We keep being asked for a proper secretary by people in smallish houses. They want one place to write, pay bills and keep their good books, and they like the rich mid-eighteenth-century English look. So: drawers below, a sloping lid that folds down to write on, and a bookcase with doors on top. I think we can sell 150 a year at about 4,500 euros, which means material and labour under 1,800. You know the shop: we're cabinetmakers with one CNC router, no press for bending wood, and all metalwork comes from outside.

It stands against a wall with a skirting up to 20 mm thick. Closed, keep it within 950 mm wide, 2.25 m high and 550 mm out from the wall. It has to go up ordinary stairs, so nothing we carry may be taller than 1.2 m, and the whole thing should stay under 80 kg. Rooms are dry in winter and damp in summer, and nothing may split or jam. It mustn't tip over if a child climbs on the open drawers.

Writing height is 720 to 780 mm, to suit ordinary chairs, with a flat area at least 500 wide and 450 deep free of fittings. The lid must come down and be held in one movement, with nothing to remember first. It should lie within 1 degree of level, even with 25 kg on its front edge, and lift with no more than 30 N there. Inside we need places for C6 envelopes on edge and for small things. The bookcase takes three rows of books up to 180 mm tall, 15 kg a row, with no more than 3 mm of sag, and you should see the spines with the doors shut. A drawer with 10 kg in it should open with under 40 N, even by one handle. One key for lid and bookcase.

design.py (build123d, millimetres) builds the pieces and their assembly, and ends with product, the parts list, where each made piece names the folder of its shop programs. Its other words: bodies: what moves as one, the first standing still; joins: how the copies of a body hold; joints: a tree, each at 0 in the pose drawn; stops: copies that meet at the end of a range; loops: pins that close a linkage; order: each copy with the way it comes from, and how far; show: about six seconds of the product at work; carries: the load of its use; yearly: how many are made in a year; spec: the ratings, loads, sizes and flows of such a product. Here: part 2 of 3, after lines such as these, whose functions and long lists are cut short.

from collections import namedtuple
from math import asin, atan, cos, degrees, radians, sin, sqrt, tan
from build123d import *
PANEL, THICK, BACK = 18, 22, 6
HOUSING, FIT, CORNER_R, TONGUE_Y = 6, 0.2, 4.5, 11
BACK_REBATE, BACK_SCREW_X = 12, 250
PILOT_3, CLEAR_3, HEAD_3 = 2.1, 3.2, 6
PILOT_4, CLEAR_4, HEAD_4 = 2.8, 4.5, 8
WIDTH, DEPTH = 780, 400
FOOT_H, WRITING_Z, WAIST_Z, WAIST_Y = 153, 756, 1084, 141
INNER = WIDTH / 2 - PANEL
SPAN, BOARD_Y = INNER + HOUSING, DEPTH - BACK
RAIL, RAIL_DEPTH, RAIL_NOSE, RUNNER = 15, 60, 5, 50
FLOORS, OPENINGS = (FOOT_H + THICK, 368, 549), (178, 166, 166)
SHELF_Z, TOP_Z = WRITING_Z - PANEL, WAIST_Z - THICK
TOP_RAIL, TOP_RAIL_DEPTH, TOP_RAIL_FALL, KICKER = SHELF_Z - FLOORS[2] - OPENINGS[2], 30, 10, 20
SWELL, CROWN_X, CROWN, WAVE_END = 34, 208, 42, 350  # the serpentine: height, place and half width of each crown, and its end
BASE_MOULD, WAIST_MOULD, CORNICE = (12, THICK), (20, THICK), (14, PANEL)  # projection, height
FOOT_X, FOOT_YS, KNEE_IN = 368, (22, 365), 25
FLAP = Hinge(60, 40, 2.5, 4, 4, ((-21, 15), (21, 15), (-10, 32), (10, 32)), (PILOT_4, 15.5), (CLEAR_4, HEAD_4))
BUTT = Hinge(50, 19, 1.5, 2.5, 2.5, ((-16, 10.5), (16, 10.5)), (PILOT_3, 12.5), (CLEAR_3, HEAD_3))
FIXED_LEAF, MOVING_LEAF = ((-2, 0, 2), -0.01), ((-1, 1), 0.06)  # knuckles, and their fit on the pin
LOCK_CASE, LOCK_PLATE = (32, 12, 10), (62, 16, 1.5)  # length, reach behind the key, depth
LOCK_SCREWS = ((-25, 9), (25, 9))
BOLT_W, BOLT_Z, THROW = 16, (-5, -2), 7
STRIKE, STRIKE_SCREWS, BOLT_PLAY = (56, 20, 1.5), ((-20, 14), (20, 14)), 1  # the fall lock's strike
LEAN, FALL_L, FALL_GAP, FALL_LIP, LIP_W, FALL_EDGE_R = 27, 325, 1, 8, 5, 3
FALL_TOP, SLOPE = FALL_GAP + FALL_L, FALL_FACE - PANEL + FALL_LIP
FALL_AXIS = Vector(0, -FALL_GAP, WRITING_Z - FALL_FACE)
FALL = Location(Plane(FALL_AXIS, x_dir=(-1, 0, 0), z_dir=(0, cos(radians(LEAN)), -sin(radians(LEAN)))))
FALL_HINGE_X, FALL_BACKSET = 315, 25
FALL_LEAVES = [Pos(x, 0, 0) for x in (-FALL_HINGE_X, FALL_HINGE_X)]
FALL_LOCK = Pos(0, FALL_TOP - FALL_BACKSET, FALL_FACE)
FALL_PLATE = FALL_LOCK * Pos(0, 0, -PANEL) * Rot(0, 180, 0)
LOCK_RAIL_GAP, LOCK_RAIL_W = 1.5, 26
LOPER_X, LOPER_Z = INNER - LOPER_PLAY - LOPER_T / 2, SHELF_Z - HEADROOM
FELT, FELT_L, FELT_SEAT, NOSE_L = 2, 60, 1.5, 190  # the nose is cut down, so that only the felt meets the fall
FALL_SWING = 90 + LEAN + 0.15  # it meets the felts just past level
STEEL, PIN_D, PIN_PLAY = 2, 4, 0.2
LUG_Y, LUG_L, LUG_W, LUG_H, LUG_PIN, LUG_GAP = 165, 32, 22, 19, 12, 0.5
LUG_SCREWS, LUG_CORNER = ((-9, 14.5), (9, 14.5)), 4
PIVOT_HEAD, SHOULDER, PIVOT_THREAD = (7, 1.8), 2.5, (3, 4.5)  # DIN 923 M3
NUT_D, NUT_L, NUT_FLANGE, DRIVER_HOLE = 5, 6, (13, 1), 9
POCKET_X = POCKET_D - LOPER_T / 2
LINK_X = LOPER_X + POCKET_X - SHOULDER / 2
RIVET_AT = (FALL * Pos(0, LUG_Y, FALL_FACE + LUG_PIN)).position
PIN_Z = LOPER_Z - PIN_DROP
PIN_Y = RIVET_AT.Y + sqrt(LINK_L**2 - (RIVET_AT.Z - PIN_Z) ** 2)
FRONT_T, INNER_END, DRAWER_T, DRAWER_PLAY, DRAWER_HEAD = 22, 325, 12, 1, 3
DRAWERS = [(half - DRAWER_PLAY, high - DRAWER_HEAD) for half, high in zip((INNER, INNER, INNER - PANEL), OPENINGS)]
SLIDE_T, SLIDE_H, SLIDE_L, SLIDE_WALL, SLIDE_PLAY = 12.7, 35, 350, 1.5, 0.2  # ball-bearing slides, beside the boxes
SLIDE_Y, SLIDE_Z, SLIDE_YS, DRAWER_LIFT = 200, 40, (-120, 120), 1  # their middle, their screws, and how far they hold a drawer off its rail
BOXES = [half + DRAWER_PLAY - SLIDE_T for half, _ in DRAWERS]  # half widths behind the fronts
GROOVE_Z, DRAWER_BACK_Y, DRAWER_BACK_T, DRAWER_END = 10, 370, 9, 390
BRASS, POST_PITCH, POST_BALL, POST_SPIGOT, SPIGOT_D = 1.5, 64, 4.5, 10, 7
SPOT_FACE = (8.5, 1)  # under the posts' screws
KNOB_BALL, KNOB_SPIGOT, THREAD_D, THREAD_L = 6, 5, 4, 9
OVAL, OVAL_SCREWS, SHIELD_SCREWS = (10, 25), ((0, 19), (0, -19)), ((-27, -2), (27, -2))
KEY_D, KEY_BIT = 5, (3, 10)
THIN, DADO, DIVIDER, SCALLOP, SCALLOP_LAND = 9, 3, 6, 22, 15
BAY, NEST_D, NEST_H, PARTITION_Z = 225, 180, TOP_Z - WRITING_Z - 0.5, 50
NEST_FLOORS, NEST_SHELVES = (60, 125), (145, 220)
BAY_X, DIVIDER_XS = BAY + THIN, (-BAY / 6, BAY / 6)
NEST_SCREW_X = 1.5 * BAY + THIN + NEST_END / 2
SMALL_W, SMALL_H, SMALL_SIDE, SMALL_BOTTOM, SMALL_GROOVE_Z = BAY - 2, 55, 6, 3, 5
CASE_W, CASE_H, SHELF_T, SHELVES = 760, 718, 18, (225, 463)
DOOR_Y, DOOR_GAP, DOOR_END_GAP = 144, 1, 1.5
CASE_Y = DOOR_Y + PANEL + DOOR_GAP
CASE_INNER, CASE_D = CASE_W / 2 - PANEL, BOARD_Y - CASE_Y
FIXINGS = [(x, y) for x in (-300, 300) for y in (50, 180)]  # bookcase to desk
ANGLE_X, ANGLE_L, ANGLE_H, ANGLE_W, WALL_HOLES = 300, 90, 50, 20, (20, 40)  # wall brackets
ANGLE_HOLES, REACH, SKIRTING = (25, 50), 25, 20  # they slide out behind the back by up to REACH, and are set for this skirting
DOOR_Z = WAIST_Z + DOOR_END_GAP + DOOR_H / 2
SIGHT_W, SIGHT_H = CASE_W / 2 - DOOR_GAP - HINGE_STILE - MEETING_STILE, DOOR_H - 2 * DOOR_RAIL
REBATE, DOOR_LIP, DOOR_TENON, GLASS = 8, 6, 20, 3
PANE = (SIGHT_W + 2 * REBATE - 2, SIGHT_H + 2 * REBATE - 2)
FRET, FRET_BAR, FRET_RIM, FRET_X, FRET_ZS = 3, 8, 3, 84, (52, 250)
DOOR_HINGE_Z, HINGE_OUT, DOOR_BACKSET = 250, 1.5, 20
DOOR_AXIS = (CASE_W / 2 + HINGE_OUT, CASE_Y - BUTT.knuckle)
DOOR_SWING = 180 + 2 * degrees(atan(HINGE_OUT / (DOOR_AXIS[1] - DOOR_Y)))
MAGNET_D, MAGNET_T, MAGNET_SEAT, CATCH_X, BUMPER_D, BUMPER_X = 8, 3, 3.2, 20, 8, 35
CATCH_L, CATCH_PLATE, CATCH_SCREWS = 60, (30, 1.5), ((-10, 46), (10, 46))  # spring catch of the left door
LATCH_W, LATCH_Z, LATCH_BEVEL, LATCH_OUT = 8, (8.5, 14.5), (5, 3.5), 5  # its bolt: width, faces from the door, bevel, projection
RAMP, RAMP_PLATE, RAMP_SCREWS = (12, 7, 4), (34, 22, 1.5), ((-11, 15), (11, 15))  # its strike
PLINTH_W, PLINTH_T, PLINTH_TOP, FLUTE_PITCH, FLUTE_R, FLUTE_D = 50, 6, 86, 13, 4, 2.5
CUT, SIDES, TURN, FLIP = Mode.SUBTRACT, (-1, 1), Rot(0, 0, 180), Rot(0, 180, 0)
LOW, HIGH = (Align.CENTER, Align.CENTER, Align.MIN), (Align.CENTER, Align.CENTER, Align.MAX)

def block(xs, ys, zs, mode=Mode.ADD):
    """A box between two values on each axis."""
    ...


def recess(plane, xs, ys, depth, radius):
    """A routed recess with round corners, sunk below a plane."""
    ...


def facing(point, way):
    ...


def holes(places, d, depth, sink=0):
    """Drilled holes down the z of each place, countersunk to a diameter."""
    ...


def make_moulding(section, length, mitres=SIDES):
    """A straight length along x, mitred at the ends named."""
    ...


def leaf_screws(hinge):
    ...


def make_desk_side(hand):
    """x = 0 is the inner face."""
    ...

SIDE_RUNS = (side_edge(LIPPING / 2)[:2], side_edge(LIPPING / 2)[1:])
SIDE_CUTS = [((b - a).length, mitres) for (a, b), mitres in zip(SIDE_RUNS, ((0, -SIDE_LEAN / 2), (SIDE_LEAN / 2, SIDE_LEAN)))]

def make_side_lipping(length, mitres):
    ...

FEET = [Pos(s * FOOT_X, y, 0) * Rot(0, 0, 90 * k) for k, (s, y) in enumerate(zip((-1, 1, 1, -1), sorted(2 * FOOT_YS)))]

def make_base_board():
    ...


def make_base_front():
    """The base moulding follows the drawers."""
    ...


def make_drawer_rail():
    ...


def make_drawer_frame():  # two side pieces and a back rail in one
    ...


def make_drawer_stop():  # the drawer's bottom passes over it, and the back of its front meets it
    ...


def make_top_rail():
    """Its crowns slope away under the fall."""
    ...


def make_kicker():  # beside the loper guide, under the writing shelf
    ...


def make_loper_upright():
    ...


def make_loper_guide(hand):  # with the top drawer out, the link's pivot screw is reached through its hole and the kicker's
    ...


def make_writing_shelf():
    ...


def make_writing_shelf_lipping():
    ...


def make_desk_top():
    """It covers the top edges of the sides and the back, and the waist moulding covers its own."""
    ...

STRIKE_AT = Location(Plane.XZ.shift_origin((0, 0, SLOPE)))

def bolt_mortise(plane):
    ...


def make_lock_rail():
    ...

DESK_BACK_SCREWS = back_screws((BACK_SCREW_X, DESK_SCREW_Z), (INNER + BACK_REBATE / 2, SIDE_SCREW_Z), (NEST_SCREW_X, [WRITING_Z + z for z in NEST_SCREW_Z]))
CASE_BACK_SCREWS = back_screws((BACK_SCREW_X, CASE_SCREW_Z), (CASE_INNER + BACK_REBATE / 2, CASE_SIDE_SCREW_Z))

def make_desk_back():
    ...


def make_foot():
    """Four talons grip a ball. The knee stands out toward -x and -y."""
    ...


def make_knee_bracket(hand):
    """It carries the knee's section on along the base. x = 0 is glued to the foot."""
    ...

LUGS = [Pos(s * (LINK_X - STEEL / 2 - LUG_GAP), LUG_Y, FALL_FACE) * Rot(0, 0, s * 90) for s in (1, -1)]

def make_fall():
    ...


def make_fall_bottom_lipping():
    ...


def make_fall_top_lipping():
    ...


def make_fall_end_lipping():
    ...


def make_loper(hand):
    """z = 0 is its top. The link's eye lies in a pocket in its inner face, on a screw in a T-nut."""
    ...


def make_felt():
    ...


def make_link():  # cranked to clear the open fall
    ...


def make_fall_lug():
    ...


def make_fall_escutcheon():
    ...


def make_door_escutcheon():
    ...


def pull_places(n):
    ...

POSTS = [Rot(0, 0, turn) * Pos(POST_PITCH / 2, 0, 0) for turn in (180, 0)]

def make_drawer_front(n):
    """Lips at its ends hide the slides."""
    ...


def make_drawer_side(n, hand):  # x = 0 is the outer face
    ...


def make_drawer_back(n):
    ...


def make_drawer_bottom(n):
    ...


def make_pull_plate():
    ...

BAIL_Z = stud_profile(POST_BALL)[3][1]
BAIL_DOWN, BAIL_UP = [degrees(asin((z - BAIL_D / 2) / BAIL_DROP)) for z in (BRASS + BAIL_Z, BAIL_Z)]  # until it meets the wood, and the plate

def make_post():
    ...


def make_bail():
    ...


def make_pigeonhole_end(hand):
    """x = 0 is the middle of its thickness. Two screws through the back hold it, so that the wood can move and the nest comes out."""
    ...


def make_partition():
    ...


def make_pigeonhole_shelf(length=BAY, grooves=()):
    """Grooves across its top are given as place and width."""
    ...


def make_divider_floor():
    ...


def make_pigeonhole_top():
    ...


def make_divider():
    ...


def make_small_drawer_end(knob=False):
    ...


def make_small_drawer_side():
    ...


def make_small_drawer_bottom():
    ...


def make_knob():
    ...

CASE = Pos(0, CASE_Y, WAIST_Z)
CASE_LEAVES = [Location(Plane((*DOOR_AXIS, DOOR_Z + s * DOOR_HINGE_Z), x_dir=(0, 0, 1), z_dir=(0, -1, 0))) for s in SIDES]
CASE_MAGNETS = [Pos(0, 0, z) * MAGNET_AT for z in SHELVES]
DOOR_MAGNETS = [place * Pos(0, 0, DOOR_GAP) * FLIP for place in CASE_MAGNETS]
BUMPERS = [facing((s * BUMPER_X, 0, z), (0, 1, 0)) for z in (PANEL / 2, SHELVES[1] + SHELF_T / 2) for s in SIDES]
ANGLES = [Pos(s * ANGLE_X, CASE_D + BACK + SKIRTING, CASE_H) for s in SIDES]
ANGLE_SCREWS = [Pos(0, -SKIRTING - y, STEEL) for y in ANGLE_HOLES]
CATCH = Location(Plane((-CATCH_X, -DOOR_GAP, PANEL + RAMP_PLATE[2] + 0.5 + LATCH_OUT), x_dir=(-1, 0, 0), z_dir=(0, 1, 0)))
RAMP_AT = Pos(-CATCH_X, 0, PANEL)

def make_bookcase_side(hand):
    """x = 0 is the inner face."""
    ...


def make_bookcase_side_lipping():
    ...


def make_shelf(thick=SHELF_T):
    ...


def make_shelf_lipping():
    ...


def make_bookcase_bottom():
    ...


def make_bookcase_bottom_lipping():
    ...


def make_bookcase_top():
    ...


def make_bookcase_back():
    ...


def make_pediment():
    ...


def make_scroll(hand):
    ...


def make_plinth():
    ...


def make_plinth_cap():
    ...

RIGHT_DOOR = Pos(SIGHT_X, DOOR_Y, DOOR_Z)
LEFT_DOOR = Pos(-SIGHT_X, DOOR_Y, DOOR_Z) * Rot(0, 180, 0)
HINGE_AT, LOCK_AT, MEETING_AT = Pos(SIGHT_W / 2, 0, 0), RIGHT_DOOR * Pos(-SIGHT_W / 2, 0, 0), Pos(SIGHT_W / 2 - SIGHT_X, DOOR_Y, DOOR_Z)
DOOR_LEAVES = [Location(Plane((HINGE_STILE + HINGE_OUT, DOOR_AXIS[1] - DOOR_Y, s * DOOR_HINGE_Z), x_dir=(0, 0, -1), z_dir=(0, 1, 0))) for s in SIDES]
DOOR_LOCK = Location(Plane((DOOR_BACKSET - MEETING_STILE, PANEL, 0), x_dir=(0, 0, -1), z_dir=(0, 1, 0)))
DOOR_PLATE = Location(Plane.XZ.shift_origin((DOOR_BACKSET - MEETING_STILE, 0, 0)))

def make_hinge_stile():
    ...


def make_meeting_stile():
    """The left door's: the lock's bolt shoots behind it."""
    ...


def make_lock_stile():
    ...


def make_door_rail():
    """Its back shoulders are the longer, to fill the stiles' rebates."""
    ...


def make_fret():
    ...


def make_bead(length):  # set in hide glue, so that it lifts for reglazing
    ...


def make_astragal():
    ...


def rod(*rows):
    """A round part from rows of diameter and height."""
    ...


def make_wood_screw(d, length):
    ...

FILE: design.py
def make_pan_screw(length):
    return rod((5, 3.1), (8, 1.4), (8, 0), (THREAD_D, 0), (THREAD_D, -length))


def make_bracket_screw():
    return rod((5.2, 3.5), (8, 2), (8, 0), (4.2, 0), (4.2, -12.6), (0.8, -16))

def make_pivot_screw():
    """z = 0 is its shoulder, which seats on the T-nut."""
    (head, high), (d, length) = PIVOT_HEAD, PIVOT_THREAD
    return rod((head, SHOULDER + high), (head, SHOULDER), (PIN_D, SHOULDER), (PIN_D, 0), (d, 0), (d, -length))


def make_tee_nut():
    with BuildPart() as p:
        Cylinder(NUT_D / 2, NUT_L, align=HIGH)
        with Locations((0, 0, -NUT_L)):
            Cylinder(NUT_FLANGE[0] / 2, NUT_FLANGE[1], align=LOW)
        holes([Pos()], PIVOT_THREAD[0], NUT_L)
    return p.part


def make_leaf(hinge, knuckles, fit):
    """One leaf of a hinge, with some of its five knuckles. The pin lies along x."""
    step, r = hinge.length / 5, hinge.knuckle
    with BuildPart() as p:
        block((-hinge.length / 2, hinge.length / 2), (r + 0.3, hinge.width), (-r, hinge.leaf - r))
        fillet(p.edges().filter_by(Axis.Z).group_by(Axis.Y)[-1], CORNER_R)
        with Locations(*[(k * step, 0, 0) for k in knuckles]):
            Cylinder(r, step - 0.1, rotation=(0, 90, 0))
        for k in knuckles:
            block((k * step - step / 2 + 0.05, k * step + step / 2 - 0.05), (0, 2 * r), (-r, hinge.leaf - r))
        Cylinder((hinge.pin + fit) / 2, hinge.length, rotation=(0, 90, 0), mode=CUT)
        holes(leaf_screws(hinge), hinge.bore[0], hinge.leaf, sink=hinge.bore[1])
    return p.part


def make_hinge_pin(hinge):
    with BuildPart() as p:
        Cylinder(hinge.pin / 2, hinge.length, rotation=(0, 90, 0))
    return p.part


def lock_bolt(backset, play=0, travel=0):
    with BuildPart(mode=Mode.PRIVATE) as p:
        zs, tail = (BOLT_Z[0] - play, BOLT_Z[1] + play), backset - THROW - 6
        block((-BOLT_W / 2 - play, BOLT_W / 2 + play), (tail, backset), zs)
        block((-BOLT_W / 2 - 3 - play, BOLT_W / 2 + 3 + play), (tail, tail + 4 + travel), zs)
    return p.part


def make_lock(backset, key_turn):
    """A half-mortise lock. The key is at the origin, and the bolt shoots toward +y."""
    with BuildPart() as p:
        for length, behind, depth in (LOCK_CASE, LOCK_PLATE):
            with BuildSketch():
                with Locations((0, -behind)):
                    plan = Rectangle(length, behind + backset, align=(Align.CENTER, Align.MIN))
                fillet(plan.vertices().group_by(Axis.Y)[0], CORNER_R)
            extrude(amount=-depth)
        add(lock_bolt(backset, 0.05, THROW), mode=CUT)
        holes([Pos(*at) for at in LOCK_SCREWS], CLEAR_3, LOCK_PLATE[2], sink=HEAD_3)
        recess(Plane((Pos(0, 0, -2) * Rot(0, 0, key_turn))), (-2.5, 2.5), (-KEY_BIT[1], 2.5), LOCK_CASE[2], 2)
    return p.part


def make_fall_strike():
    with BuildPart() as p:
        block((-STRIKE[0] / 2, STRIKE[0] / 2), (0, STRIKE[1]), (-STRIKE[2], 0))
        fillet(p.edges().filter_by(Axis.Z).group_by(Axis.Y)[-1], CORNER_R)
        bolt_mortise(Plane.XY)
        holes([Pos(*at) for at in STRIKE_SCREWS], CLEAR_3, STRIKE[2], sink=HEAD_3)
    return p.part


def catch_bolt(play=0, travel=0):
    """A spring in its case shoots it toward -y, and a finger lifts it by the tab."""
    with BuildPart(mode=Mode.PRIVATE) as p:
        block((-LATCH_W / 2 - play, LATCH_W / 2 + play), (-LATCH_OUT, CATCH_L / 2 + travel), (LATCH_Z[0] - play, LATCH_Z[1] + play))
        block((-LATCH_W / 2 - play, LATCH_W / 2 + play), (CATCH_L / 2 - 4, CATCH_L / 2 + travel), (LATCH_Z[1], LATCH_Z[1] + 12))
        split(bisect_by=Plane((0, LATCH_BEVEL[1] - LATCH_OUT, LATCH_Z[1]), z_dir=(0, LATCH_BEVEL[0], -LATCH_BEVEL[1])))
    return p.part


def make_catch_case():
    with BuildPart() as p:
        block((-CATCH_PLATE[0] / 2, CATCH_PLATE[0] / 2), (0, CATCH_L), (0, CATCH_PLATE[1]))
        block((-LATCH_W / 2 - 1.5, LATCH_W / 2 + 1.5), (0, CATCH_L), (0, LATCH_Z[1] + 1.5))
        add(catch_bolt(0.05, THROW), mode=CUT)
        holes([Pos(*at, CATCH_PLATE[1]) for at in CATCH_SCREWS], CLEAR_3, CATCH_PLATE[1], sink=HEAD_3)
    return p.part


def make_catch_strike():
    """The closing door drives the bolt up the ramp, and it drops behind."""
    (wide, long, high), base = RAMP, RAMP_PLATE[2]
    with BuildPart() as p:
        Box(*RAMP_PLATE, align=(Align.CENTER, Align.MIN, Align.MIN))
        with BuildSketch(Plane.YZ):
            Polygon((0, base), (long, base), (long, base + high), (long - 1, base + high), align=None)
        extrude(amount=wide / 2, both=True)
        holes([Pos(*at, base) for at in RAMP_SCREWS], CLEAR_3, base, sink=HEAD_3)
    return p.part


def make_wall_bracket():  # whoever delivers the desk screws it to the wall, as a child's weight on the loaded, open drawers would tip it
    near, far = ANGLE_HOLES[0], ANGLE_HOLES[1] + REACH
    with BuildPart() as p:
        block((-ANGLE_W / 2, ANGLE_W / 2), (-ANGLE_L, 0), (0, ANGLE_H))
        block((-ANGLE_W, ANGLE_W), (-ANGLE_L, -STEEL), (STEEL, ANGLE_H), CUT)
        with BuildSketch():
            SlotCenterPoint((0, -(near + far) / 2), (0, -far), CLEAR_4)
        extrude(amount=STEEL, mode=CUT)
        holes([facing((0, -STEEL, z), (0, -1, 0)) for z in WALL_HOLES], CLEAR_4, STEEL, sink=HEAD_4)
    return p.part


# Screws of a slide's two members, from the case's face: x runs toward the drawer
SLIDE_CASE_SCREWS, SLIDE_DRAWER_SCREWS = [[facing((x, y, 0), (way, 0, 0)) for y in SLIDE_YS] for x, way in ((SLIDE_WALL, 1), (SLIDE_T - SLIDE_WALL, -1))]


def make_slide_case_member():
    """Drawn without its balls: the drawer member runs straight in it."""
    with BuildPart() as p:
        block((0, SLIDE_T - SLIDE_WALL - SLIDE_PLAY), (-SLIDE_L / 2, SLIDE_L / 2), (-SLIDE_H / 2, SLIDE_H / 2))
        block((SLIDE_WALL, SLIDE_T), (-SLIDE_L, SLIDE_L), (SLIDE_WALL - SLIDE_H / 2, SLIDE_H / 2 - SLIDE_WALL), CUT)
        holes(SLIDE_CASE_SCREWS, CLEAR_3, SLIDE_WALL, sink=HEAD_3)
    return p.part


def make_slide_drawer_member():
    low, high = SLIDE_WALL - SLIDE_H / 2, SLIDE_H / 2 - SLIDE_WALL - SLIDE_PLAY
    with BuildPart() as p:
        block((SLIDE_WALL + SLIDE_PLAY, SLIDE_T), (-SLIDE_L / 2, SLIDE_L / 2), (low, high))
        block((0, SLIDE_T - SLIDE_WALL), (-SLIDE_L, SLIDE_L), (low + SLIDE_WALL, high - SLIDE_WALL), CUT)
        holes(SLIDE_DRAWER_SCREWS, CLEAR_3, SLIDE_WALL, sink=HEAD_3)
    return p.part


def make_key():
    with BuildPart() as p:
        with BuildSketch():
            Ellipse(11, 8)
            Rectangle(4, 48, align=(Align.CENTER, Align.MIN))
            Polygon((0, 40), (9, 40), (9, 46), (0, 46), align=None)
            Ellipse(7.5, 4.5, mode=CUT)
        extrude(amount=2.5)
    return p.part


def make_pane():
    with BuildPart() as p:
        Box(*PANE, GLASS, align=LOW)
    return p.part


# ---- Places

DRAWER_AT = [Pos(0, 0, z + DRAWER_LIFT) for z in FLOORS]
SLIDES = [Pos(s * (half + DRAWER_PLAY), SLIDE_Y, z + DRAWER_LIFT + SLIDE_Z) * (TURN if s > 0 else Pos()) for (half, _), z in zip(DRAWERS, FLOORS) for s in SIDES]
PULLS = [DRAWER_AT[n] * pull for n in range(3) for pull in pull_places(n)]
LOPERS = [Pos(s * LOPER_X, 0, LOPER_Z) for s in SIDES]
PIVOTS = [facing((s * (LOPER_X + POCKET_X), PIN_Y, PIN_Z), (-s, 0, 0)) for s in SIDES]

LOCK_RAIL = FALL * Pos(0, FALL_TOP + LOCK_RAIL_GAP, 0)
SIDE_LIPPINGS = [[Location(Plane((a + b) / 2 + (s * (INNER + PANEL / 2), 0, 0), x_dir=b - a, z_dir=(-1, 0, 0))) for s in SIDES] for a, b in SIDE_RUNS]
LINK_WAY = Vector(0, PIN_Y, PIN_Z) - RIVET_AT
NEST = Pos(0, BOARD_Y - NEST_D / 2, WRITING_Z)
SMALLS = [NEST * Pos(s * BAY_X, 0, NEST_FLOORS[0] + THIN) for s in SIDES]
KNOBS = [small * facing((0, -NEST_D / 2, SMALL_H / 2), (0, -1, 0)) for small in SMALLS]
PEDIMENT = Pos(0, CASE_Y - PANEL, WAIST_Z + CASE_H - PANEL) * Rot(90, 0, 0)
DOORS = (LEFT_DOOR, RIGHT_DOOR)
FLAPS_FIXED, FLAPS_MOVING = [Pos(FALL_AXIS) * leaf for leaf in FALL_LEAVES], [FALL * leaf for leaf in FALL_LEAVES[::-1]]
BUTTS_FIXED = [door * RIGHT_DOOR.inverse() * leaf for door in DOORS for leaf in CASE_LEAVES]
BUTTS_MOVING = [door * HINGE_AT * leaf for door in DOORS for leaf in DOOR_LEAVES]


def beside(hand, half, front, z):
    """The place of a moulding along one side."""
    return Pos(hand * half, (front + DEPTH) / 2, z) * Rot(0, 0, hand * 90)


if __name__ == "__main__":
    foot, lug, felt, link = make_foot(), make_fall_lug(), make_felt(), make_link()
    plate, post, bail, knob = make_pull_plate(), make_post(), make_bail(), make_knob()
    screw10, screw12, screw20, screw35 = make_wood_screw(2, 10), make_wood_screw(3, 12), make_wood_screw(3, 20), make_wood_screw(4, 35)
    magnet, bumper = rod((MAGNET_D, 0), (MAGNET_D, MAGNET_T)), rod((BUMPER_D, 0), (6.7, -DOOR_GAP))
    grip = 2 * STEEL + LUG_GAP
    rivet = rod((2, 2.4), (7, 0.5), (7, 0), (PIN_D, 0), (PIN_D, -grip), (7, -grip), (7, -grip - 0.5), (2, -grip - 2.4))
    cornice_z, case_front = WAIST_Z + CASE_H, CASE_Y - PANEL

    assembly = Compound(children=[
        Pos(-INNER, 0, 0) * make_desk_side(-1),  # Desk side left-1
        Pos(INNER, 0, 0) * make_desk_side(1),  # Desk side right-1
        *[place * make_side_lipping(*SIDE_CUTS[0]) for place in SIDE_LIPPINGS[0]],  # Side lipping
        *[place * make_side_lipping(*SIDE_CUTS[1]) for place in SIDE_LIPPINGS[1]],  # Slope lipping
        Pos(0, 0, FOOT_H) * make_base_board(),  # Base board-1
        Pos(0, 0, FOOT_H) * make_base_front(),  # Base moulding front-1
        beside(-1, WIDTH / 2, 0, FOOT_H) * make_moulding(BASE_MOULD, DEPTH, [1]),  # Base moulding left-1
        beside(1, WIDTH / 2, 0, FOOT_H) * make_moulding(BASE_MOULD, DEPTH, [-1]),  # Base moulding right-1
        *[place * foot for place in FEET],  # Foot
        *[FEET[k] * Pos(KNEE_IN, 0, 0) * make_knee_bracket(1) for k in (0, 1, 3)],  # Knee bracket right
        *[FEET[k] * Pos(0, KNEE_IN, 0) * Rot(0, 0, -90) * make_knee_bracket(-1) for k in (0, 1, 2)],  # Knee bracket left
        *[Pos(0, 0, z - RAIL) * make_drawer_rail() for z in FLOORS[1:]],  # Drawer rail
        *[Pos(0, 0, z - RAIL) * make_drawer_frame() for z in FLOORS[1:]],  # Drawer frame
        *[Pos(s * CROWN_X, FRONT_T - SWELL + FIT, z) * make_drawer_stop() for z in FLOORS for s in SIDES],  # Drawer stop
        *[place * make_loper_upright() for place in (Pos(-INNER, TOP_RAIL_DEPTH / 2, FLOORS[2]) * TURN, Pos(INNER, TOP_RAIL_DEPTH / 2, FLOORS[2]))],  # Loper upright
        Pos(-INNER, 0, FLOORS[2]) * make_loper_guide(-1),  # Loper guide left-1
        Pos(INNER, 0, FLOORS[2]) * make_loper_guide(1),  # Loper guide right-1
        Pos(0, 0, SHELF_Z - TOP_RAIL) * make_top_rail(),  # Top rail-1
        *[Pos(s * (INNER - PANEL - KICKER / 2), 0, SHELF_Z - TOP_RAIL) * make_kicker() for s in SIDES],  # Kicker
        Pos(0, 0, WRITING_Z) * make_writing_shelf(),  # Writing shelf-1
        Pos(0, 0, WRITING_Z) * make_writing_shelf_lipping(),  # Writing shelf lipping-1
        Pos(0, 0, TOP_Z) * make_desk_top(),  # Desk top-1
        LOCK_RAIL * make_lock_rail(),  # Lock rail-1
        LOCK_RAIL * STRIKE_AT * make_fall_strike(),  # Fall strike-1
        Pos(0, WAIST_Y, TOP_Z) * make_moulding(WAIST_MOULD, WIDTH),  # Waist moulding front-1
        beside(-1, WIDTH / 2, WAIST_Y, TOP_Z) * make_moulding(WAIST_MOULD, DEPTH - WAIST_Y, [1]),  # Waist moulding left-1
        beside(1, WIDTH / 2, WAIST_Y, TOP_Z) * make_moulding(WAIST_MOULD, DEPTH - WAIST_Y, [-1]),  # Waist moulding right-1
        Pos(0, BOARD_Y, 0) * make_desk_back(),  # Desk back-1

        FALL * make_fall(),  # Fall-1
        FALL * make_fall_bottom_lipping(),  # Fall bottom lipping-1
        FALL * make_fall_top_lipping(),  # Fall top lipping-1
        *[FALL * turn * make_fall_end_lipping() for turn in (Pos(), Pos(0, FALL_GAP + FALL_TOP, 0) * TURN)],  # Fall end lipping
        FALL * FALL_PLATE * make_fall_escutcheon(),  # Fall escutcheon-1
        FALL * FALL_LOCK * make_lock(FALL_BACKSET, 0),  # Fall lock-1
        FALL * FALL_LOCK * lock_bolt(FALL_BACKSET),  # Fall lock bolt-1
        *[place * make_leaf(FLAP, *FIXED_LEAF) for place in FLAPS_FIXED],  # Flap hinge shelf leaf
        *[place * make_leaf(FLAP, *MOVING_LEAF) for place in FLAPS_MOVING],  # Flap hinge fall leaf
        *[place * make_hinge_pin(FLAP) for place in FLAPS_FIXED],  # Flap hinge pin
        *[FALL * place * lug for place in LUGS],  # Fall lug
        *[FALL * place * facing((0, STEEL, LUG_PIN), (0, 1, 0)) * rivet for place in LUGS],  # Link rivet
        *[Location(Plane(RIVET_AT + (s * LINK_X, 0, 0), x_dir=LINK_WAY, z_dir=(1, 0, 0))) * link for s in SIDES],  # Link
        LOPERS[0] * make_loper(-1),  # Loper left-1
        LOPERS[1] * make_loper(1),  # Loper right-1
        *[place * Pos(0, 0, -FELT_SEAT) * felt for place in LOPERS],  # Felt
        *[place * make_tee_nut() for place in PIVOTS],  # Loper nut
        *[place * make_pivot_screw() for place in PIVOTS],  # Loper pin

        DRAWER_AT[0] * make_drawer_front(0),  # Bottom drawer front-1
        DRAWER_AT[1] * make_drawer_front(1),  # Middle drawer front-1
        DRAWER_AT[2] * make_drawer_front(2),  # Top drawer front-1
        DRAWER_AT[0] * Pos(-BOXES[0], 0, 0) * make_drawer_side(0, -1),  # Deep drawer side left-1
        DRAWER_AT[0] * Pos(BOXES[0], 0, 0) * make_drawer_side(0, 1),  # Deep drawer side right-1
        *[DRAWER_AT[n] * Pos(-BOXES[n], 0, 0) * make_drawer_side(n, -1) for n in (1, 2)],  # Drawer side left
        *[DRAWER_AT[n] * Pos(BOXES[n], 0, 0) * make_drawer_side(n, 1) for n in (1, 2)],  # Drawer side right
        DRAWER_AT[0] * Pos(0, DRAWER_BACK_Y, 0) * make_drawer_back(0),  # Bottom drawer back-1
        DRAWER_AT[1] * Pos(0, DRAWER_BACK_Y, 0) * make_drawer_back(1),  # Middle drawer back-1
        DRAWER_AT[2] * Pos(0, DRAWER_BACK_Y, 0) * make_drawer_back(2),  # Top drawer back-1
        *[DRAWER_AT[n] * Pos(0, 0, GROOVE_Z) * make_drawer_bottom(n) for n in (0, 1)],  # Drawer bottom
        DRAWER_AT[2] * Pos(0, 0, GROOVE_Z) * make_drawer_bottom(2),  # Top drawer bottom-1
        *[pull * plate for pull in PULLS],  # Pull plate
        *[pull * at * Pos(0, 0, BRASS) * post for pull in PULLS for at in POSTS],  # Post
        *[pull * Pos(0, 0, BRASS + BAIL_Z) * bail for pull in PULLS],  # Bail
        *[pull * at * Pos(0, 0, SPOT_FACE[1] - FRONT_T) * FLIP * make_pan_screw(20) for pull in PULLS for at in POSTS],  # Post screw
        DRAWER_AT[2] * Pos(0, 60, GROOVE_Z + BACK) * make_key(),  # Key-1
        *[slide * make_slide_case_member() for slide in SLIDES],  # Slide case member
        *[slide * make_slide_drawer_member() for slide in SLIDES],  # Slide drawer member
        *[slide * at * screw12 for spots in (SLIDE_CASE_SCREWS, SLIDE_DRAWER_SCREWS) for slide in SLIDES for at in spots],  # Slide screw

        NEST * Pos(-NEST_SCREW_X, 0, 0) * make_pigeonhole_end(-1),  # Pigeonhole end left-1
        NEST * Pos(NEST_SCREW_X, 0, 0) * make_pigeonhole_end(1),  # Pigeonhole end right-1
        *[NEST * turn * Pos(BAY_X / 2, 0, 0) * make_partition() for turn in (TURN, Pos())],  # Partition
        *[NEST * Pos(x, 0, z) * make_pigeonhole_shelf() for x, z in [(0, z) for z in NEST_SHELVES] + [(s * BAY_X, NEST_FLOORS[0]) for s in SIDES]],  # Pigeonhole shelf
        *[NEST * Pos(s * BAY_X, 0, NEST_FLOORS[1]) * make_divider_floor() for s in SIDES],  # Divider floor
        NEST * Pos(0, 0, NEST_H) * FLIP * make_pigeonhole_top(),  # Pigeonhole top-1
        *[NEST * Pos(s * BAY_X + x, -NEST_D / 2, NEST_FLOORS[1] + THIN - DADO) * make_divider() for s in SIDES for x in DIVIDER_XS],  # Divider
        *[small * Pos(0, -NEST_D / 2, 0) * make_small_drawer_end(knob=True) for small in SMALLS],  # Small drawer front
        *[small * TURN * Pos(0, -NEST_D / 2, 0) * make_small_drawer_end() for small in SMALLS],  # Small drawer back
        *[small * turn * Pos(SMALL_W / 2, 0, 0) * make_small_drawer_side() for small in SMALLS for turn in (TURN, Pos())],  # Small drawer side
        *[small * Pos(0, 0, SMALL_GROOVE_Z) * make_small_drawer_bottom() for small in SMALLS],  # Small drawer bottom
        *[place * knob for place in KNOBS],  # Knob
        *[place * Pos(0, 0, -THIN) * FLIP * make_pan_screw(10) for place in KNOBS],  # Knob screw

        CASE * Pos(-CASE_INNER, 0, 0) * make_bookcase_side(-1),  # Bookcase side left-1
        CASE * Pos(CASE_INNER, 0, 0) * make_bookcase_side(1),  # Bookcase side right-1
        *[CASE * Pos(x, 0, 0) * make_bookcase_side_lipping() for x in (-CASE_W / 2, CASE_INNER)],  # Bookcase side lipping
        CASE * make_bookcase_bottom(),  # Bookcase bottom-1
        CASE * make_bookcase_bottom_lipping(),  # Bookcase bottom lipping-1
        *[CASE * Pos(0, 0, z) * make_shelf() for z in SHELVES],  # Shelf
        *[CASE * Pos(0, 0, z) * make_shelf_lipping() for z in SHELVES],  # Shelf lipping
        CASE * Pos(0, 0, CASE_H - PANEL) * make_bookcase_top(),  # Bookcase top-1
        CASE * Pos(0, CASE_D, 0) * make_bookcase_back(),  # Bookcase back-1
        *[CASE * place * make_wall_bracket() for place in ANGLES],  # Wall bracket
        PEDIMENT * make_pediment(),  # Pediment-1
        PEDIMENT * make_scroll(-1),  # Scroll left-1
        PEDIMENT * make_scroll(1),  # Scroll right-1
        PEDIMENT * Pos(0, (PANEL + PLINTH_TOP) / 2, 0) * make_plinth(),  # Plinth-1
        PEDIMENT * Pos(0, PLINTH_TOP, (PLINTH_T - PANEL) / 2) * Rot(-90, 0, 0) * make_plinth_cap(),  # Plinth cap-1
        Pos(0, case_front, cornice_z) * FLIP * make_moulding(CORNICE, CASE_W),  # Cornice front-1
        beside(-1, CASE_W / 2, case_front, cornice_z) * FLIP * make_moulding(CORNICE, DEPTH - case_front, [-1]),  # Cornice left-1
        beside(1, CASE_W / 2, case_front, cornice_z) * FLIP * make_moulding(CORNICE, DEPTH - case_front, [1]),  # Cornice right-1

        *[door * HINGE_AT * make_hinge_stile() for door in DOORS],  # Hinge stile
        MEETING_AT * make_meeting_stile(),  # Meeting stile-1
        LOCK_AT * make_lock_stile(),  # Lock stile-1
        *[door * turn * Pos(0, 0, SIGHT_H / 2) * make_door_rail() for door in DOORS for turn in (Pos(), FLIP)],  # Door rail
        *[door * Pos(0, DOOR_LIP, 0) * Rot(-90, 0, 0) * make_fret() for door in DOORS],  # Fret
        *[door * Pos(0, DOOR_LIP + FRET, 0) * Rot(-90, 0, 0) * make_pane() for door in DOORS],  # Pane
        *[door * Rot(0, a, 0) * Pos(0, PANEL, SIGHT_W / 2) * make_bead(SIGHT_H + 2 * REBATE) for door in DOORS for a in (90, 270)],  # Long bead
        *[door * Rot(0, a, 0) * Pos(0, PANEL, SIGHT_H / 2) * make_bead(SIGHT_W) for door in DOORS for a in (0, 180)],  # Short bead
        Pos(0, DOOR_Y, DOOR_Z) * Rot(0, 90, 0) * make_astragal(),  # Astragal-1
        LOCK_AT * DOOR_PLATE * make_door_escutcheon(),  # Door escutcheon-1
        LOCK_AT * DOOR_LOCK * make_lock(DOOR_BACKSET, 90),  # Door lock-1
        LOCK_AT * DOOR_LOCK * lock_bolt(DOOR_BACKSET),  # Door lock bolt-1
        CASE * CATCH * make_catch_case(),  # Door bolt case-1
        CASE * CATCH * catch_bolt(),  # Door bolt-1
        CASE * RAMP_AT * make_catch_strike(),  # Door strike-1
        *[CASE * place * Pos(0, 0, -MAGNET_SEAT) * magnet for place in CASE_MAGNETS + DOOR_MAGNETS],  # Magnet
        *[CASE * place * bumper for place in BUMPERS],  # Bumper
        *[place * make_leaf(BUTT, *FIXED_LEAF) for place in BUTTS_FIXED],  # Butt hinge case leaf
        *[place * make_leaf(BUTT, *MOVING_LEAF) for place in BUTTS_MOVING],  # Butt hinge door leaf
        *[place * make_hinge_pin(BUTT) for place in BUTTS_FIXED],  # Butt hinge pin

        *[back * at * screw20 for back, spots in ((Pos(0, BOARD_Y, 0), DESK_BACK_SCREWS), (CASE * Pos(0, CASE_D, 0), CASE_BACK_SCREWS)) for at in spots],  # Back screw
        *[CASE * Pos(*at, PANEL) * screw35 for at in FIXINGS],  # Bookcase screw
        *[CASE * place * at * make_bracket_screw() for place in ANGLES for at in ANGLE_SCREWS],  # Bracket screw
        *[PEDIMENT * Pos(s * BACK_SCREW_X, PANEL / 2) * screw35 for s in SIDES],  # Pediment screw
        *[leaf * at * make_wood_screw(4, 15) for leaf in FLAPS_FIXED + FLAPS_MOVING for at in leaf_screws(FLAP)],  # Flap screw
        *[leaf * at * screw20 for leaf in BUTTS_FIXED for at in leaf_screws(BUTT)],  # Case leaf screw
        *[leaf * at * screw12 for leaf in BUTTS_MOVING for at in leaf_screws(BUTT)],  # Door leaf screw
        *[FALL * place * Pos(*at, STEEL) * screw12 for place in LUGS for at in LUG_SCREWS],  # Lug screw
        *[lock * Pos(*at) * screw12 for lock in (FALL * FALL_LOCK, LOCK_AT * DOOR_LOCK) for at in LOCK_SCREWS],  # Lock screw
        *[CASE * CATCH * Pos(*at, CATCH_PLATE[1]) * screw12 for at in CATCH_SCREWS],  # Bolt screw

        *[place * Pos(*at) * screw12 for place, spots in ((LOCK_RAIL * STRIKE_AT, STRIKE_SCREWS), (CASE * RAMP_AT * Pos(0, 0, RAMP_PLATE[2]), RAMP_SCREWS)) for at in spots],  # Strike screw
        *[place * Pos(*at, BRASS) * screw10 for place, spots in ((FALL * FALL_PLATE, SHIELD_SCREWS), (LOCK_AT * DOOR_PLATE, OVAL_SCREWS)) for at in spots],  # Escutcheon screw
    ])


def copies(name, *numbers):
    return [f"{name}-{k}" for k in numbers or [1]]


def upto(name, first, last):
    return copies(name, *range(first, last + 1))


def put(names, way=None, travel=30):
    """A step of assembly. A name without a number is a piece's only copy."""
    names = [n if n[0] == "@" or n[-1].isdigit() else n + "-1" for n in ([names] if isinstance(names, str) else names)]
    return {"put": names, "from": list(way), "travel": travel} if way else {"put": names}


def glued(piece, *others):
    return [[*put([piece, other])["put"], "glue"] for other in others]


def made(material, finish, *names, **more):
    return {n: {"folder": n.lower().replace(" ", "_"), "material": material, "finish": finish, **more} for n in names}


def bought(what, finish, material, *names):
    return {n: {"bought": what, "finish": finish, "material": material} for n in names}


RIGHT, LEFT, REAR, FRONT, ABOVE, BELOW = (1, 0, 0), (-1, 0, 0), (0, 1, 0), (0, -1, 0), (0, 0, 1), (0, 0, -1)
INSIDE, OUTSIDE, UP_SLOPE, DOWN_SLOPE = [tuple(way * s) for way in (Plane(FALL).z_dir, Plane(FALL).y_dir) for s in (1, -1)]
HANDS = (("left", 1, LEFT, RIGHT), ("right", 2, RIGHT, LEFT))  # name, copy, outward, inward
DRAWER_PARTS = {  # front, left side, right side, back, bottom
    "bottom drawer": ["Bottom drawer front-1", "Deep drawer side left-1", "Deep drawer side right-1", "Bottom drawer back-1", "Drawer bottom-1"],
    "middle drawer": ["Middle drawer front-1", "Drawer side left-1", "Drawer side right-1", "Middle drawer back-1", "Drawer bottom-2"],
    "top drawer": ["Top drawer front-1", "Drawer side left-2", "Drawer side right-2", "Top drawer back-1", "Top drawer bottom-1"],
    **{f"{hand} small drawer": [f"Small drawer front-{k}", *upto("Small drawer side", 2 * k - 1, 2 * k), f"Small drawer back-{k}", f"Small drawer bottom-{k}"]
       for hand, k, *_ in HANDS}}
bodies, joins, joints, stops, loops, order = {"case": []}, [], [], [], [], []

# Desk carcass. Carcass, fall, bookcase, pigeonholes and doors are each glued up in the white, and then sanded and varnished
boards = ["Base board", "Drawer rail-1", "Drawer frame-1", "Drawer rail-2", "Drawer frame-2", "Writing shelf", "Desk top"]
order += [put("Desk side left"), *[put(n, RIGHT) for n in boards], put("Desk side right", RIGHT),
          put(["Writing shelf lipping", *copies("Slope lipping", 1, 2)], FRONT), put(copies("Side lipping", 1, 2), FRONT),
          {"group": "lock rail", "steps": [put("Lock rail"), put("Fall strike", DOWN_SLOPE), put(copies("Strike screw", 1, 2), DOWN_SLOPE)]}, put("@lock rail", BELOW),
          put("Waist moulding front", FRONT), put("Base moulding front", FRONT), put(upto("Drawer stop", 1, 6), ABOVE)]
joins += glued("Lock rail", "Desk top") + glued("Waist moulding front", "Desk top") + glued("Base moulding front", "Base board") + glued("Writing shelf", "Top rail", "Writing shelf lipping")
for n, floor in enumerate(("Base board", "Drawer rail-1", "Drawer rail-2")):
    joins += glued(floor, *upto("Drawer stop", 2 * n + 1, 2 * n + 2))
for hand, k, out, inward in HANDS:
    order += [put([f"Base moulding {hand}", f"Waist moulding {hand}"], out), put(f"Loper guide {hand}", inward), put(f"Loper upright-{k}", inward)]
    joins += glued(f"Desk side {hand}", *boards, f"Base moulding {hand}", f"Waist moulding {hand}", f"Loper guide {hand}", f"Loper upright-{k}", f"Side lipping-{k}", f"Slope lipping-{k}")
    joins += glued(f"Drawer rail-{k}", f"Drawer frame-{k}") + glued("Writing shelf", f"Kicker-{k}", f"Loper guide {hand}")
order += [put("Top rail", BELOW), put(copies("Kicker", 1, 2), BELOW), put(upto("Foot", 1, 4), BELOW)]
order += [put([f"Knee bracket left-{a}", f"Knee bracket right-{b}"], way, 70) for a, b, way in ((2, 1, FRONT), (1, 3, LEFT), (3, 2, RIGHT))]
joins += glued("Base board", *upto("Foot", 1, 4))
for hand, feet in (("right", (1, 2, 4)), ("left", (1, 2, 3))):
    for k, foot in enumerate(feet, 1):
        joins += glued(f"Knee bracket {hand}-{k}", f"Foot-{foot}", "Base board")

# Fall, lopers and links. The rivets are closed over a shim, so that the links swing. With pivot and lug unscrewed, link and loper come out.
long_lips, end_lips = ["Fall bottom lipping-1", "Fall top lipping-1"], copies("Fall end lipping", 1, 2)
joins += glued("Fall", *long_lips, *end_lips)
bodies["fall"] = ["Fall-1", *long_lips, *end_lips, "Fall escutcheon-1", "Fall lock-1", *upto("Flap screw", 9, 16), *upto("Lug screw", 1, 4),
                  *[c for n in ("Flap hinge fall leaf", "Fall lug", "Link rivet", "Lock screw", "Escutcheon screw") for c in copies(n, 1, 2)]]
bodies["fall bolt"] = ["Fall lock bolt-1"]
joints += [{"name": "fall", "type": "hinge", "on": "case", "moves": "fall", "at": (FALL_HINGE_X, FALL_AXIS.Y, FALL_AXIS.Z), "axis": RIGHT, "range": [0, FALL_SWING], "holds_by": "hand"},
           {"name": "fall lock", "type": "slide", "on": "fall", "moves": "fall bolt", "at": (FALL * FALL_LOCK).position, "axis": UP_SLOPE, "range": [0, THROW],
            "holds_by": ["Fall lock-1", "Fall lock bolt-1"]}]
stops += [{"joint": "fall", "at": 0, "between": [end_lips[0], "Slope lipping-1"]}, {"joint": "fall", "at": FALL_SWING, "between": ["Fall-1", "Felt-1"]}]
order += [put(copies("Flap hinge shelf leaf", 1, 2), ABOVE), put(upto("Flap screw", 1, 8), ABOVE),
          {"group": "fall", "steps": [put("Fall"), put(long_lips[0], DOWN_SLOPE), put(long_lips[1], UP_SLOPE), put(end_lips[0], LEFT), put(end_lips[1], RIGHT),
                                      put(["Fall lock", "Fall lock bolt"], INSIDE), put(copies("Flap hinge fall leaf", 1, 2), INSIDE),
                                      put(upto("Flap screw", 9, 16) + copies("Lock screw", 1, 2), INSIDE), put("Fall escutcheon", OUTSIDE), put(copies("Escutcheon screw", 1, 2), OUTSIDE)]},
          put("@fall", OUTSIDE, 60)]
for (hand, k, out, inward), s in zip(HANDS, SIDES):
    bodies[f"{hand} link"], bodies[f"{hand} loper"] = [f"Link-{k}"], [f"Loper {hand}-1", f"Felt-{k}", f"Loper nut-{k}", f"Loper pin-{k}"]
    joins += glued(f"Loper {hand}", f"Felt-{k}") + [[f"Loper nut-{k}", f"Loper {hand}-1", "press"], [f"Flap hinge pin-{k}", f"Flap hinge shelf leaf-{k}", "press"]]
    joints += [{"name": f"{hand} link", "type": "hinge", "on": "fall", "moves": f"{hand} link", "at": RIVET_AT + (s * LINK_X, 0, 0), "axis": RIGHT},
               {"name": f"{hand} loper", "type": "slide", "on": "case", "moves": f"{hand} loper", "at": (s * LOPER_X, PIN_Y, PIN_Z), "axis": FRONT}]
    loops += [{"between": [f"{hand} link", f"{hand} loper"], "at": (s * LINK_X, PIN_Y, PIN_Z), "axis": RIGHT}]
    order += [put(f"Flap hinge pin-{k}", inward, FLAP.length + 5),
              {"group": f"{hand} loper", "steps": [put(f"Loper {hand}"), put(f"Felt-{k}", ABOVE), put(f"Loper nut-{k}", out)]}, put(f"@{hand} loper", FRONT, DEPTH),
              {"group": f"{hand} link", "steps": [put(f"Link-{k}"), put(f"Fall lug-{k}", inward), put(f"Link rivet-{k}", inward)]},
              {"put": [f"@{hand} link"], "path": [Vector(UP_SLOPE) * 50, (inward[0] * 50, 0, 0), (0, DEPTH, 0)]},
              put(upto("Lug screw", 2 * k - 1, 2 * k), INSIDE), put(f"Loper pin-{k}", inward, 40)]

# Bookcase
boards, lips = ["Bookcase bottom", "Shelf-1", "Shelf-2", "Bookcase top"], ["Bookcase bottom lipping", "Shelf lipping-1", "Shelf lipping-2"]
first_screw = len(DESK_BACK_SCREWS) + 1
joins += glued("Pediment", "Bookcase top", "Scroll left", "Scroll right", "Plinth", "Plinth cap", "Cornice front")
joins += glued(lips[0], boards[0], "Bumper-1", "Bumper-2") + glued(lips[1], boards[1], "Magnet-1") + glued(lips[2], boards[2], "Magnet-2", "Bumper-3", "Bumper-4")
for hand, k, *_ in HANDS:
    joins += glued(f"Bookcase side {hand}", *boards, f"Cornice {hand}", f"Bookcase side lipping-{k}")
order += [{"group": "bookcase", "steps": [
    put("Bookcase side left"), *[put(n, RIGHT) for n in boards], put("Bookcase side right", RIGHT), put(lips, FRONT), put(copies("Bookcase side lipping", 1, 2), FRONT),
    put("Pediment", FRONT), put(copies("Pediment screw", 1, 2), FRONT, 40),
    put(["Scroll left", "Scroll right", "Cornice front"], FRONT), put("Plinth", FRONT), put("Plinth cap", ABOVE), put("Cornice left", LEFT), put("Cornice right", RIGHT),
    put("Bookcase back", REAR), put(upto("Back screw", first_screw, first_screw + len(CASE_BACK_SCREWS) - 1), REAR),
    put(upto("Butt hinge case leaf", 1, 4) + upto("Magnet", 1, 2) + upto("Bumper", 1, 4), FRONT), put(upto("Case leaf screw", 1, 8), FRONT)]},
    put("@bookcase", ABOVE), put(upto("Bookcase screw", 1, 4), ABOVE, 40), put(copies("Wall bracket", 1, 2), ABOVE), put(upto("Bracket screw", 1, 4), ABOVE)]

# Pigeonholes, which slide in from behind
steps = [put("Partition-1"), put(copies("Pigeonhole shelf", 1, 2), RIGHT), put("Partition-2", RIGHT), put("Pigeonhole top", ABOVE)]
for hand, k, out, inward in HANDS:
    floors, dividers = [f"Pigeonhole shelf-{k + 2}", f"Divider floor-{k}"], upto("Divider", 2 * k - 1, 2 * k)
    steps += [put(floors, out), put(f"Pigeonhole end {hand}", out), put(dividers, FRONT, NEST_D + 10)]
    joins += glued(f"Partition-{k}", "Pigeonhole top", *floors, *copies("Pigeonhole shelf", 1, 2)) + glued(f"Pigeonhole end {hand}", "Pigeonhole top", *floors)
    joins += glued(floors[1], *dividers) + glued("Pigeonhole top", *dividers)
order += [{"group": "pigeonholes", "steps": steps}, put("@pigeonholes", REAR, NEST_D + 20)]

# Drawers and their slides: odd copies are on the left. The case's screws come first, then the drawers'
for k in range(1, 7):
    inward = RIGHT if k % 2 else LEFT
    order += [put(f"Slide case member-{k}", inward), put(upto("Slide screw", 2 * k - 1, 2 * k), inward)]
for n, (name, (front, left, right, back, bottom)) in enumerate(DRAWER_PARTS.items()):
    bodies[name] = [front, left, right, back, bottom]
    joins += glued(left, front, back, bottom) + glued(right, front, back, bottom) + glued(bottom, front, back)
    steps = [put(front), put(bottom, REAR), put(left, LEFT), put(back, RIGHT if n < 3 else REAR), put(right, RIGHT)]
    slide = {"name": name, "type": "slide", "on": "case", "moves": name, "axis": FRONT, "comes_out": True}
    stops += [{"joint": name, "at": 0, "between": [front, f"Drawer stop-{2 * n + 1}"] if n < 3 else [back, "Desk back-1"]}]
    if n < 3:
        joints += [{**slide, "at": (0, DEPTH / 2, FLOORS[n]), "range": [0, DRAWER_END]}]
        for k in (2 * n + 1, 2 * n + 2):
            posts, screws = upto("Post", 2 * k - 1, 2 * k), upto("Post screw", 2 * k - 1, 2 * k)
            bodies[name] += [f"Pull plate-{k}", *posts, *screws]
            member, fixings, out = f"Slide drawer member-{k}", upto("Slide screw", 2 * k + 11, 2 * k + 12), LEFT if k % 2 else RIGHT
            bodies[name] += [member, *fixings]
            steps += [put(member, out), put(fixings, out)]
            bodies[f"bail {k}"] = [f"Bail-{k}"]
            joints += [{"name": f"bail {k}", "type": "hinge", "on": name, "moves": f"bail {k}", "at": (PULLS[k - 1] * Pos(0, 0, BRASS + BAIL_Z)).position, "axis": LEFT,
                        "range": [-BAIL_DOWN, 180 + BAIL_UP], "holds_by": "hand"}]
            steps += [{"group": f"pull {k}", "steps": [put(f"Bail-{k}"), put(posts[0], LEFT), put(posts[1], RIGHT), put(f"Pull plate-{k}", REAR)]},
                      put(f"@pull {k}", FRONT), put(screws, REAR)]
    else:
        joints += [{**slide, "at": SMALLS[n - 3].position, "range": [0, NEST_D], "after": {"fall": FALL_SWING}}]
        bodies[name] += [f"Knob-{n - 2}", f"Knob screw-{n - 2}"]
        steps[1:1] = [put(f"Knob-{n - 2}", FRONT), put(f"Knob screw-{n - 2}", REAR)]
    if name == "top drawer":
        bodies[name] += ["Key-1"]
        joins += [["Key-1", bottom, "rests"]]
        steps += [put("Key", ABOVE, OPENINGS[n])]
    order += [{"group": name, "steps": steps}, put("@" + name, FRONT, DEPTH + 10) if n < 3 else put("@" + name, REAR, NEST_D + 30)]
order += [put("Desk back", REAR), put(upto("Back screw", 1, len(DESK_BACK_SCREWS)), REAR)]

# Doors: the left one latches itself, and the right one laps over it. Both close on the bumpers; the magnets never touch
for (hand, k, out, inward), s, meeting in zip(HANDS, SIDES, ("Meeting stile-1", "Lock stile-1")):
    rails, longs, shorts, leaves, pins = [upto(n, 2 * k - 1, 2 * k) for n in ("Door rail", "Long bead", "Short bead", "Butt hinge door leaf", "Butt hinge pin")]
    steps = [put(f"Hinge stile-{k}"), put(rails, inward, 40), put(meeting, inward, 40), put(f"Fret-{k}", REAR), put(f"Pane-{k}", REAR), put(longs, REAR), put(shorts, REAR),
             put(leaves, REAR), put(upto("Door leaf screw", 4 * k - 3, 4 * k), REAR)]
    if hand == "left":
        steps += [put(["Door bolt case", "Door bolt"], REAR), put(copies("Bolt screw", 1, 2), REAR)]
    else:
        steps += [put(["Door lock", "Door lock bolt"], REAR), put(copies("Lock screw", 3, 4) + copies("Magnet", 3, 4), REAR),
                  put(["Astragal", "Door escutcheon"], FRONT), put(copies("Escutcheon screw", 3, 4), FRONT)]
    bodies[f"{hand} door"] = [c for step in steps for c in step["put"] if c not in ("Door bolt-1", "Door lock bolt-1")]
    joins += glued(f"Hinge stile-{k}", *rails, longs[0]) + glued(meeting, *rails, longs[1]) + glued(rails[0], shorts[0]) + glued(rails[1], shorts[1])
    joins += glued(f"Fret-{k}", f"Hinge stile-{k}", meeting, *rails, f"Pane-{k}")  # the pane is bedded in clear sealant on the fret's rim
    joins += [[pin, pin.replace("pin", "case leaf"), "press"] for pin in pins]
    joints += [{"name": f"{hand} door", "type": "hinge", "on": "case", "moves": f"{hand} door", "at": (s * DOOR_AXIS[0], DOOR_AXIS[1], DOOR_Z + DOOR_HINGE_Z), "axis": (0, 0, s),
                "range": [0, DOOR_SWING], **({"after": {"right door": 90, "door bolt": THROW}} if hand == "left" else {})}]
    stops += [{"joint": f"{hand} door", "at": 0, "between": [meeting, f"Bumper-{k}"]},
              {"joint": f"{hand} door", "at": DOOR_SWING, "between": [f"Hinge stile-{k}", f"Bookcase side {hand}-1"]}]
    order += [{"group": f"{hand} door", "steps": steps}, put(f"@{hand} door", FRONT, 40), put(pins, ABOVE, BUTT.length + 2)]
    if hand == "left":
        order += [put("Door strike", RIGHT, 40), {"put": copies("Strike screw", 3, 4), "path": [(0, 0, 30), (0, 50, 0), (100, 0, 0), (0, -DEPTH, 0)]}]
joins += glued("Lock stile", "Astragal", "Magnet-3", "Magnet-4")
bodies["door lock bolt"], bodies["door bolt"] = ["Door lock bolt-1"], ["Door bolt-1"]
joints += [{"name": "door lock", "type": "slide", "on": "right door", "moves": "door lock bolt", "at": (LOCK_AT * DOOR_LOCK).position, "axis": LEFT, "range": [0, THROW],
            "holds_by": ["Door lock-1", "Door lock bolt-1"]},
           {"name": "door bolt", "type": "slide", "on": "left door", "moves": "door bolt", "at": (CASE * CATCH).position, "axis": ABOVE, "range": [0, THROW], "holds_by": "hand"}]

M4 = {"male": False, "d": THREAD_D, "pitch": 0.7}
M3 = {"male": False, "d": PIVOT_THREAD[0], "pitch": 0.5, "from": (0, 0, 0), "to": (0, 0, -NUT_L)}
product = {
    "name": "Slant-front secretary desk with glazed bookcase",
    "yearly": 150,
    "pieces": {
        **made("plywood", "walnut", "Desk side left", "Desk side right", "Writing shelf", "Desk top", "Loper guide left", "Loper guide right", "Desk back", "Fall",
               "Bookcase side left", "Bookcase side right", "Bookcase bottom", "Shelf", "Bookcase top", "Bookcase back"),
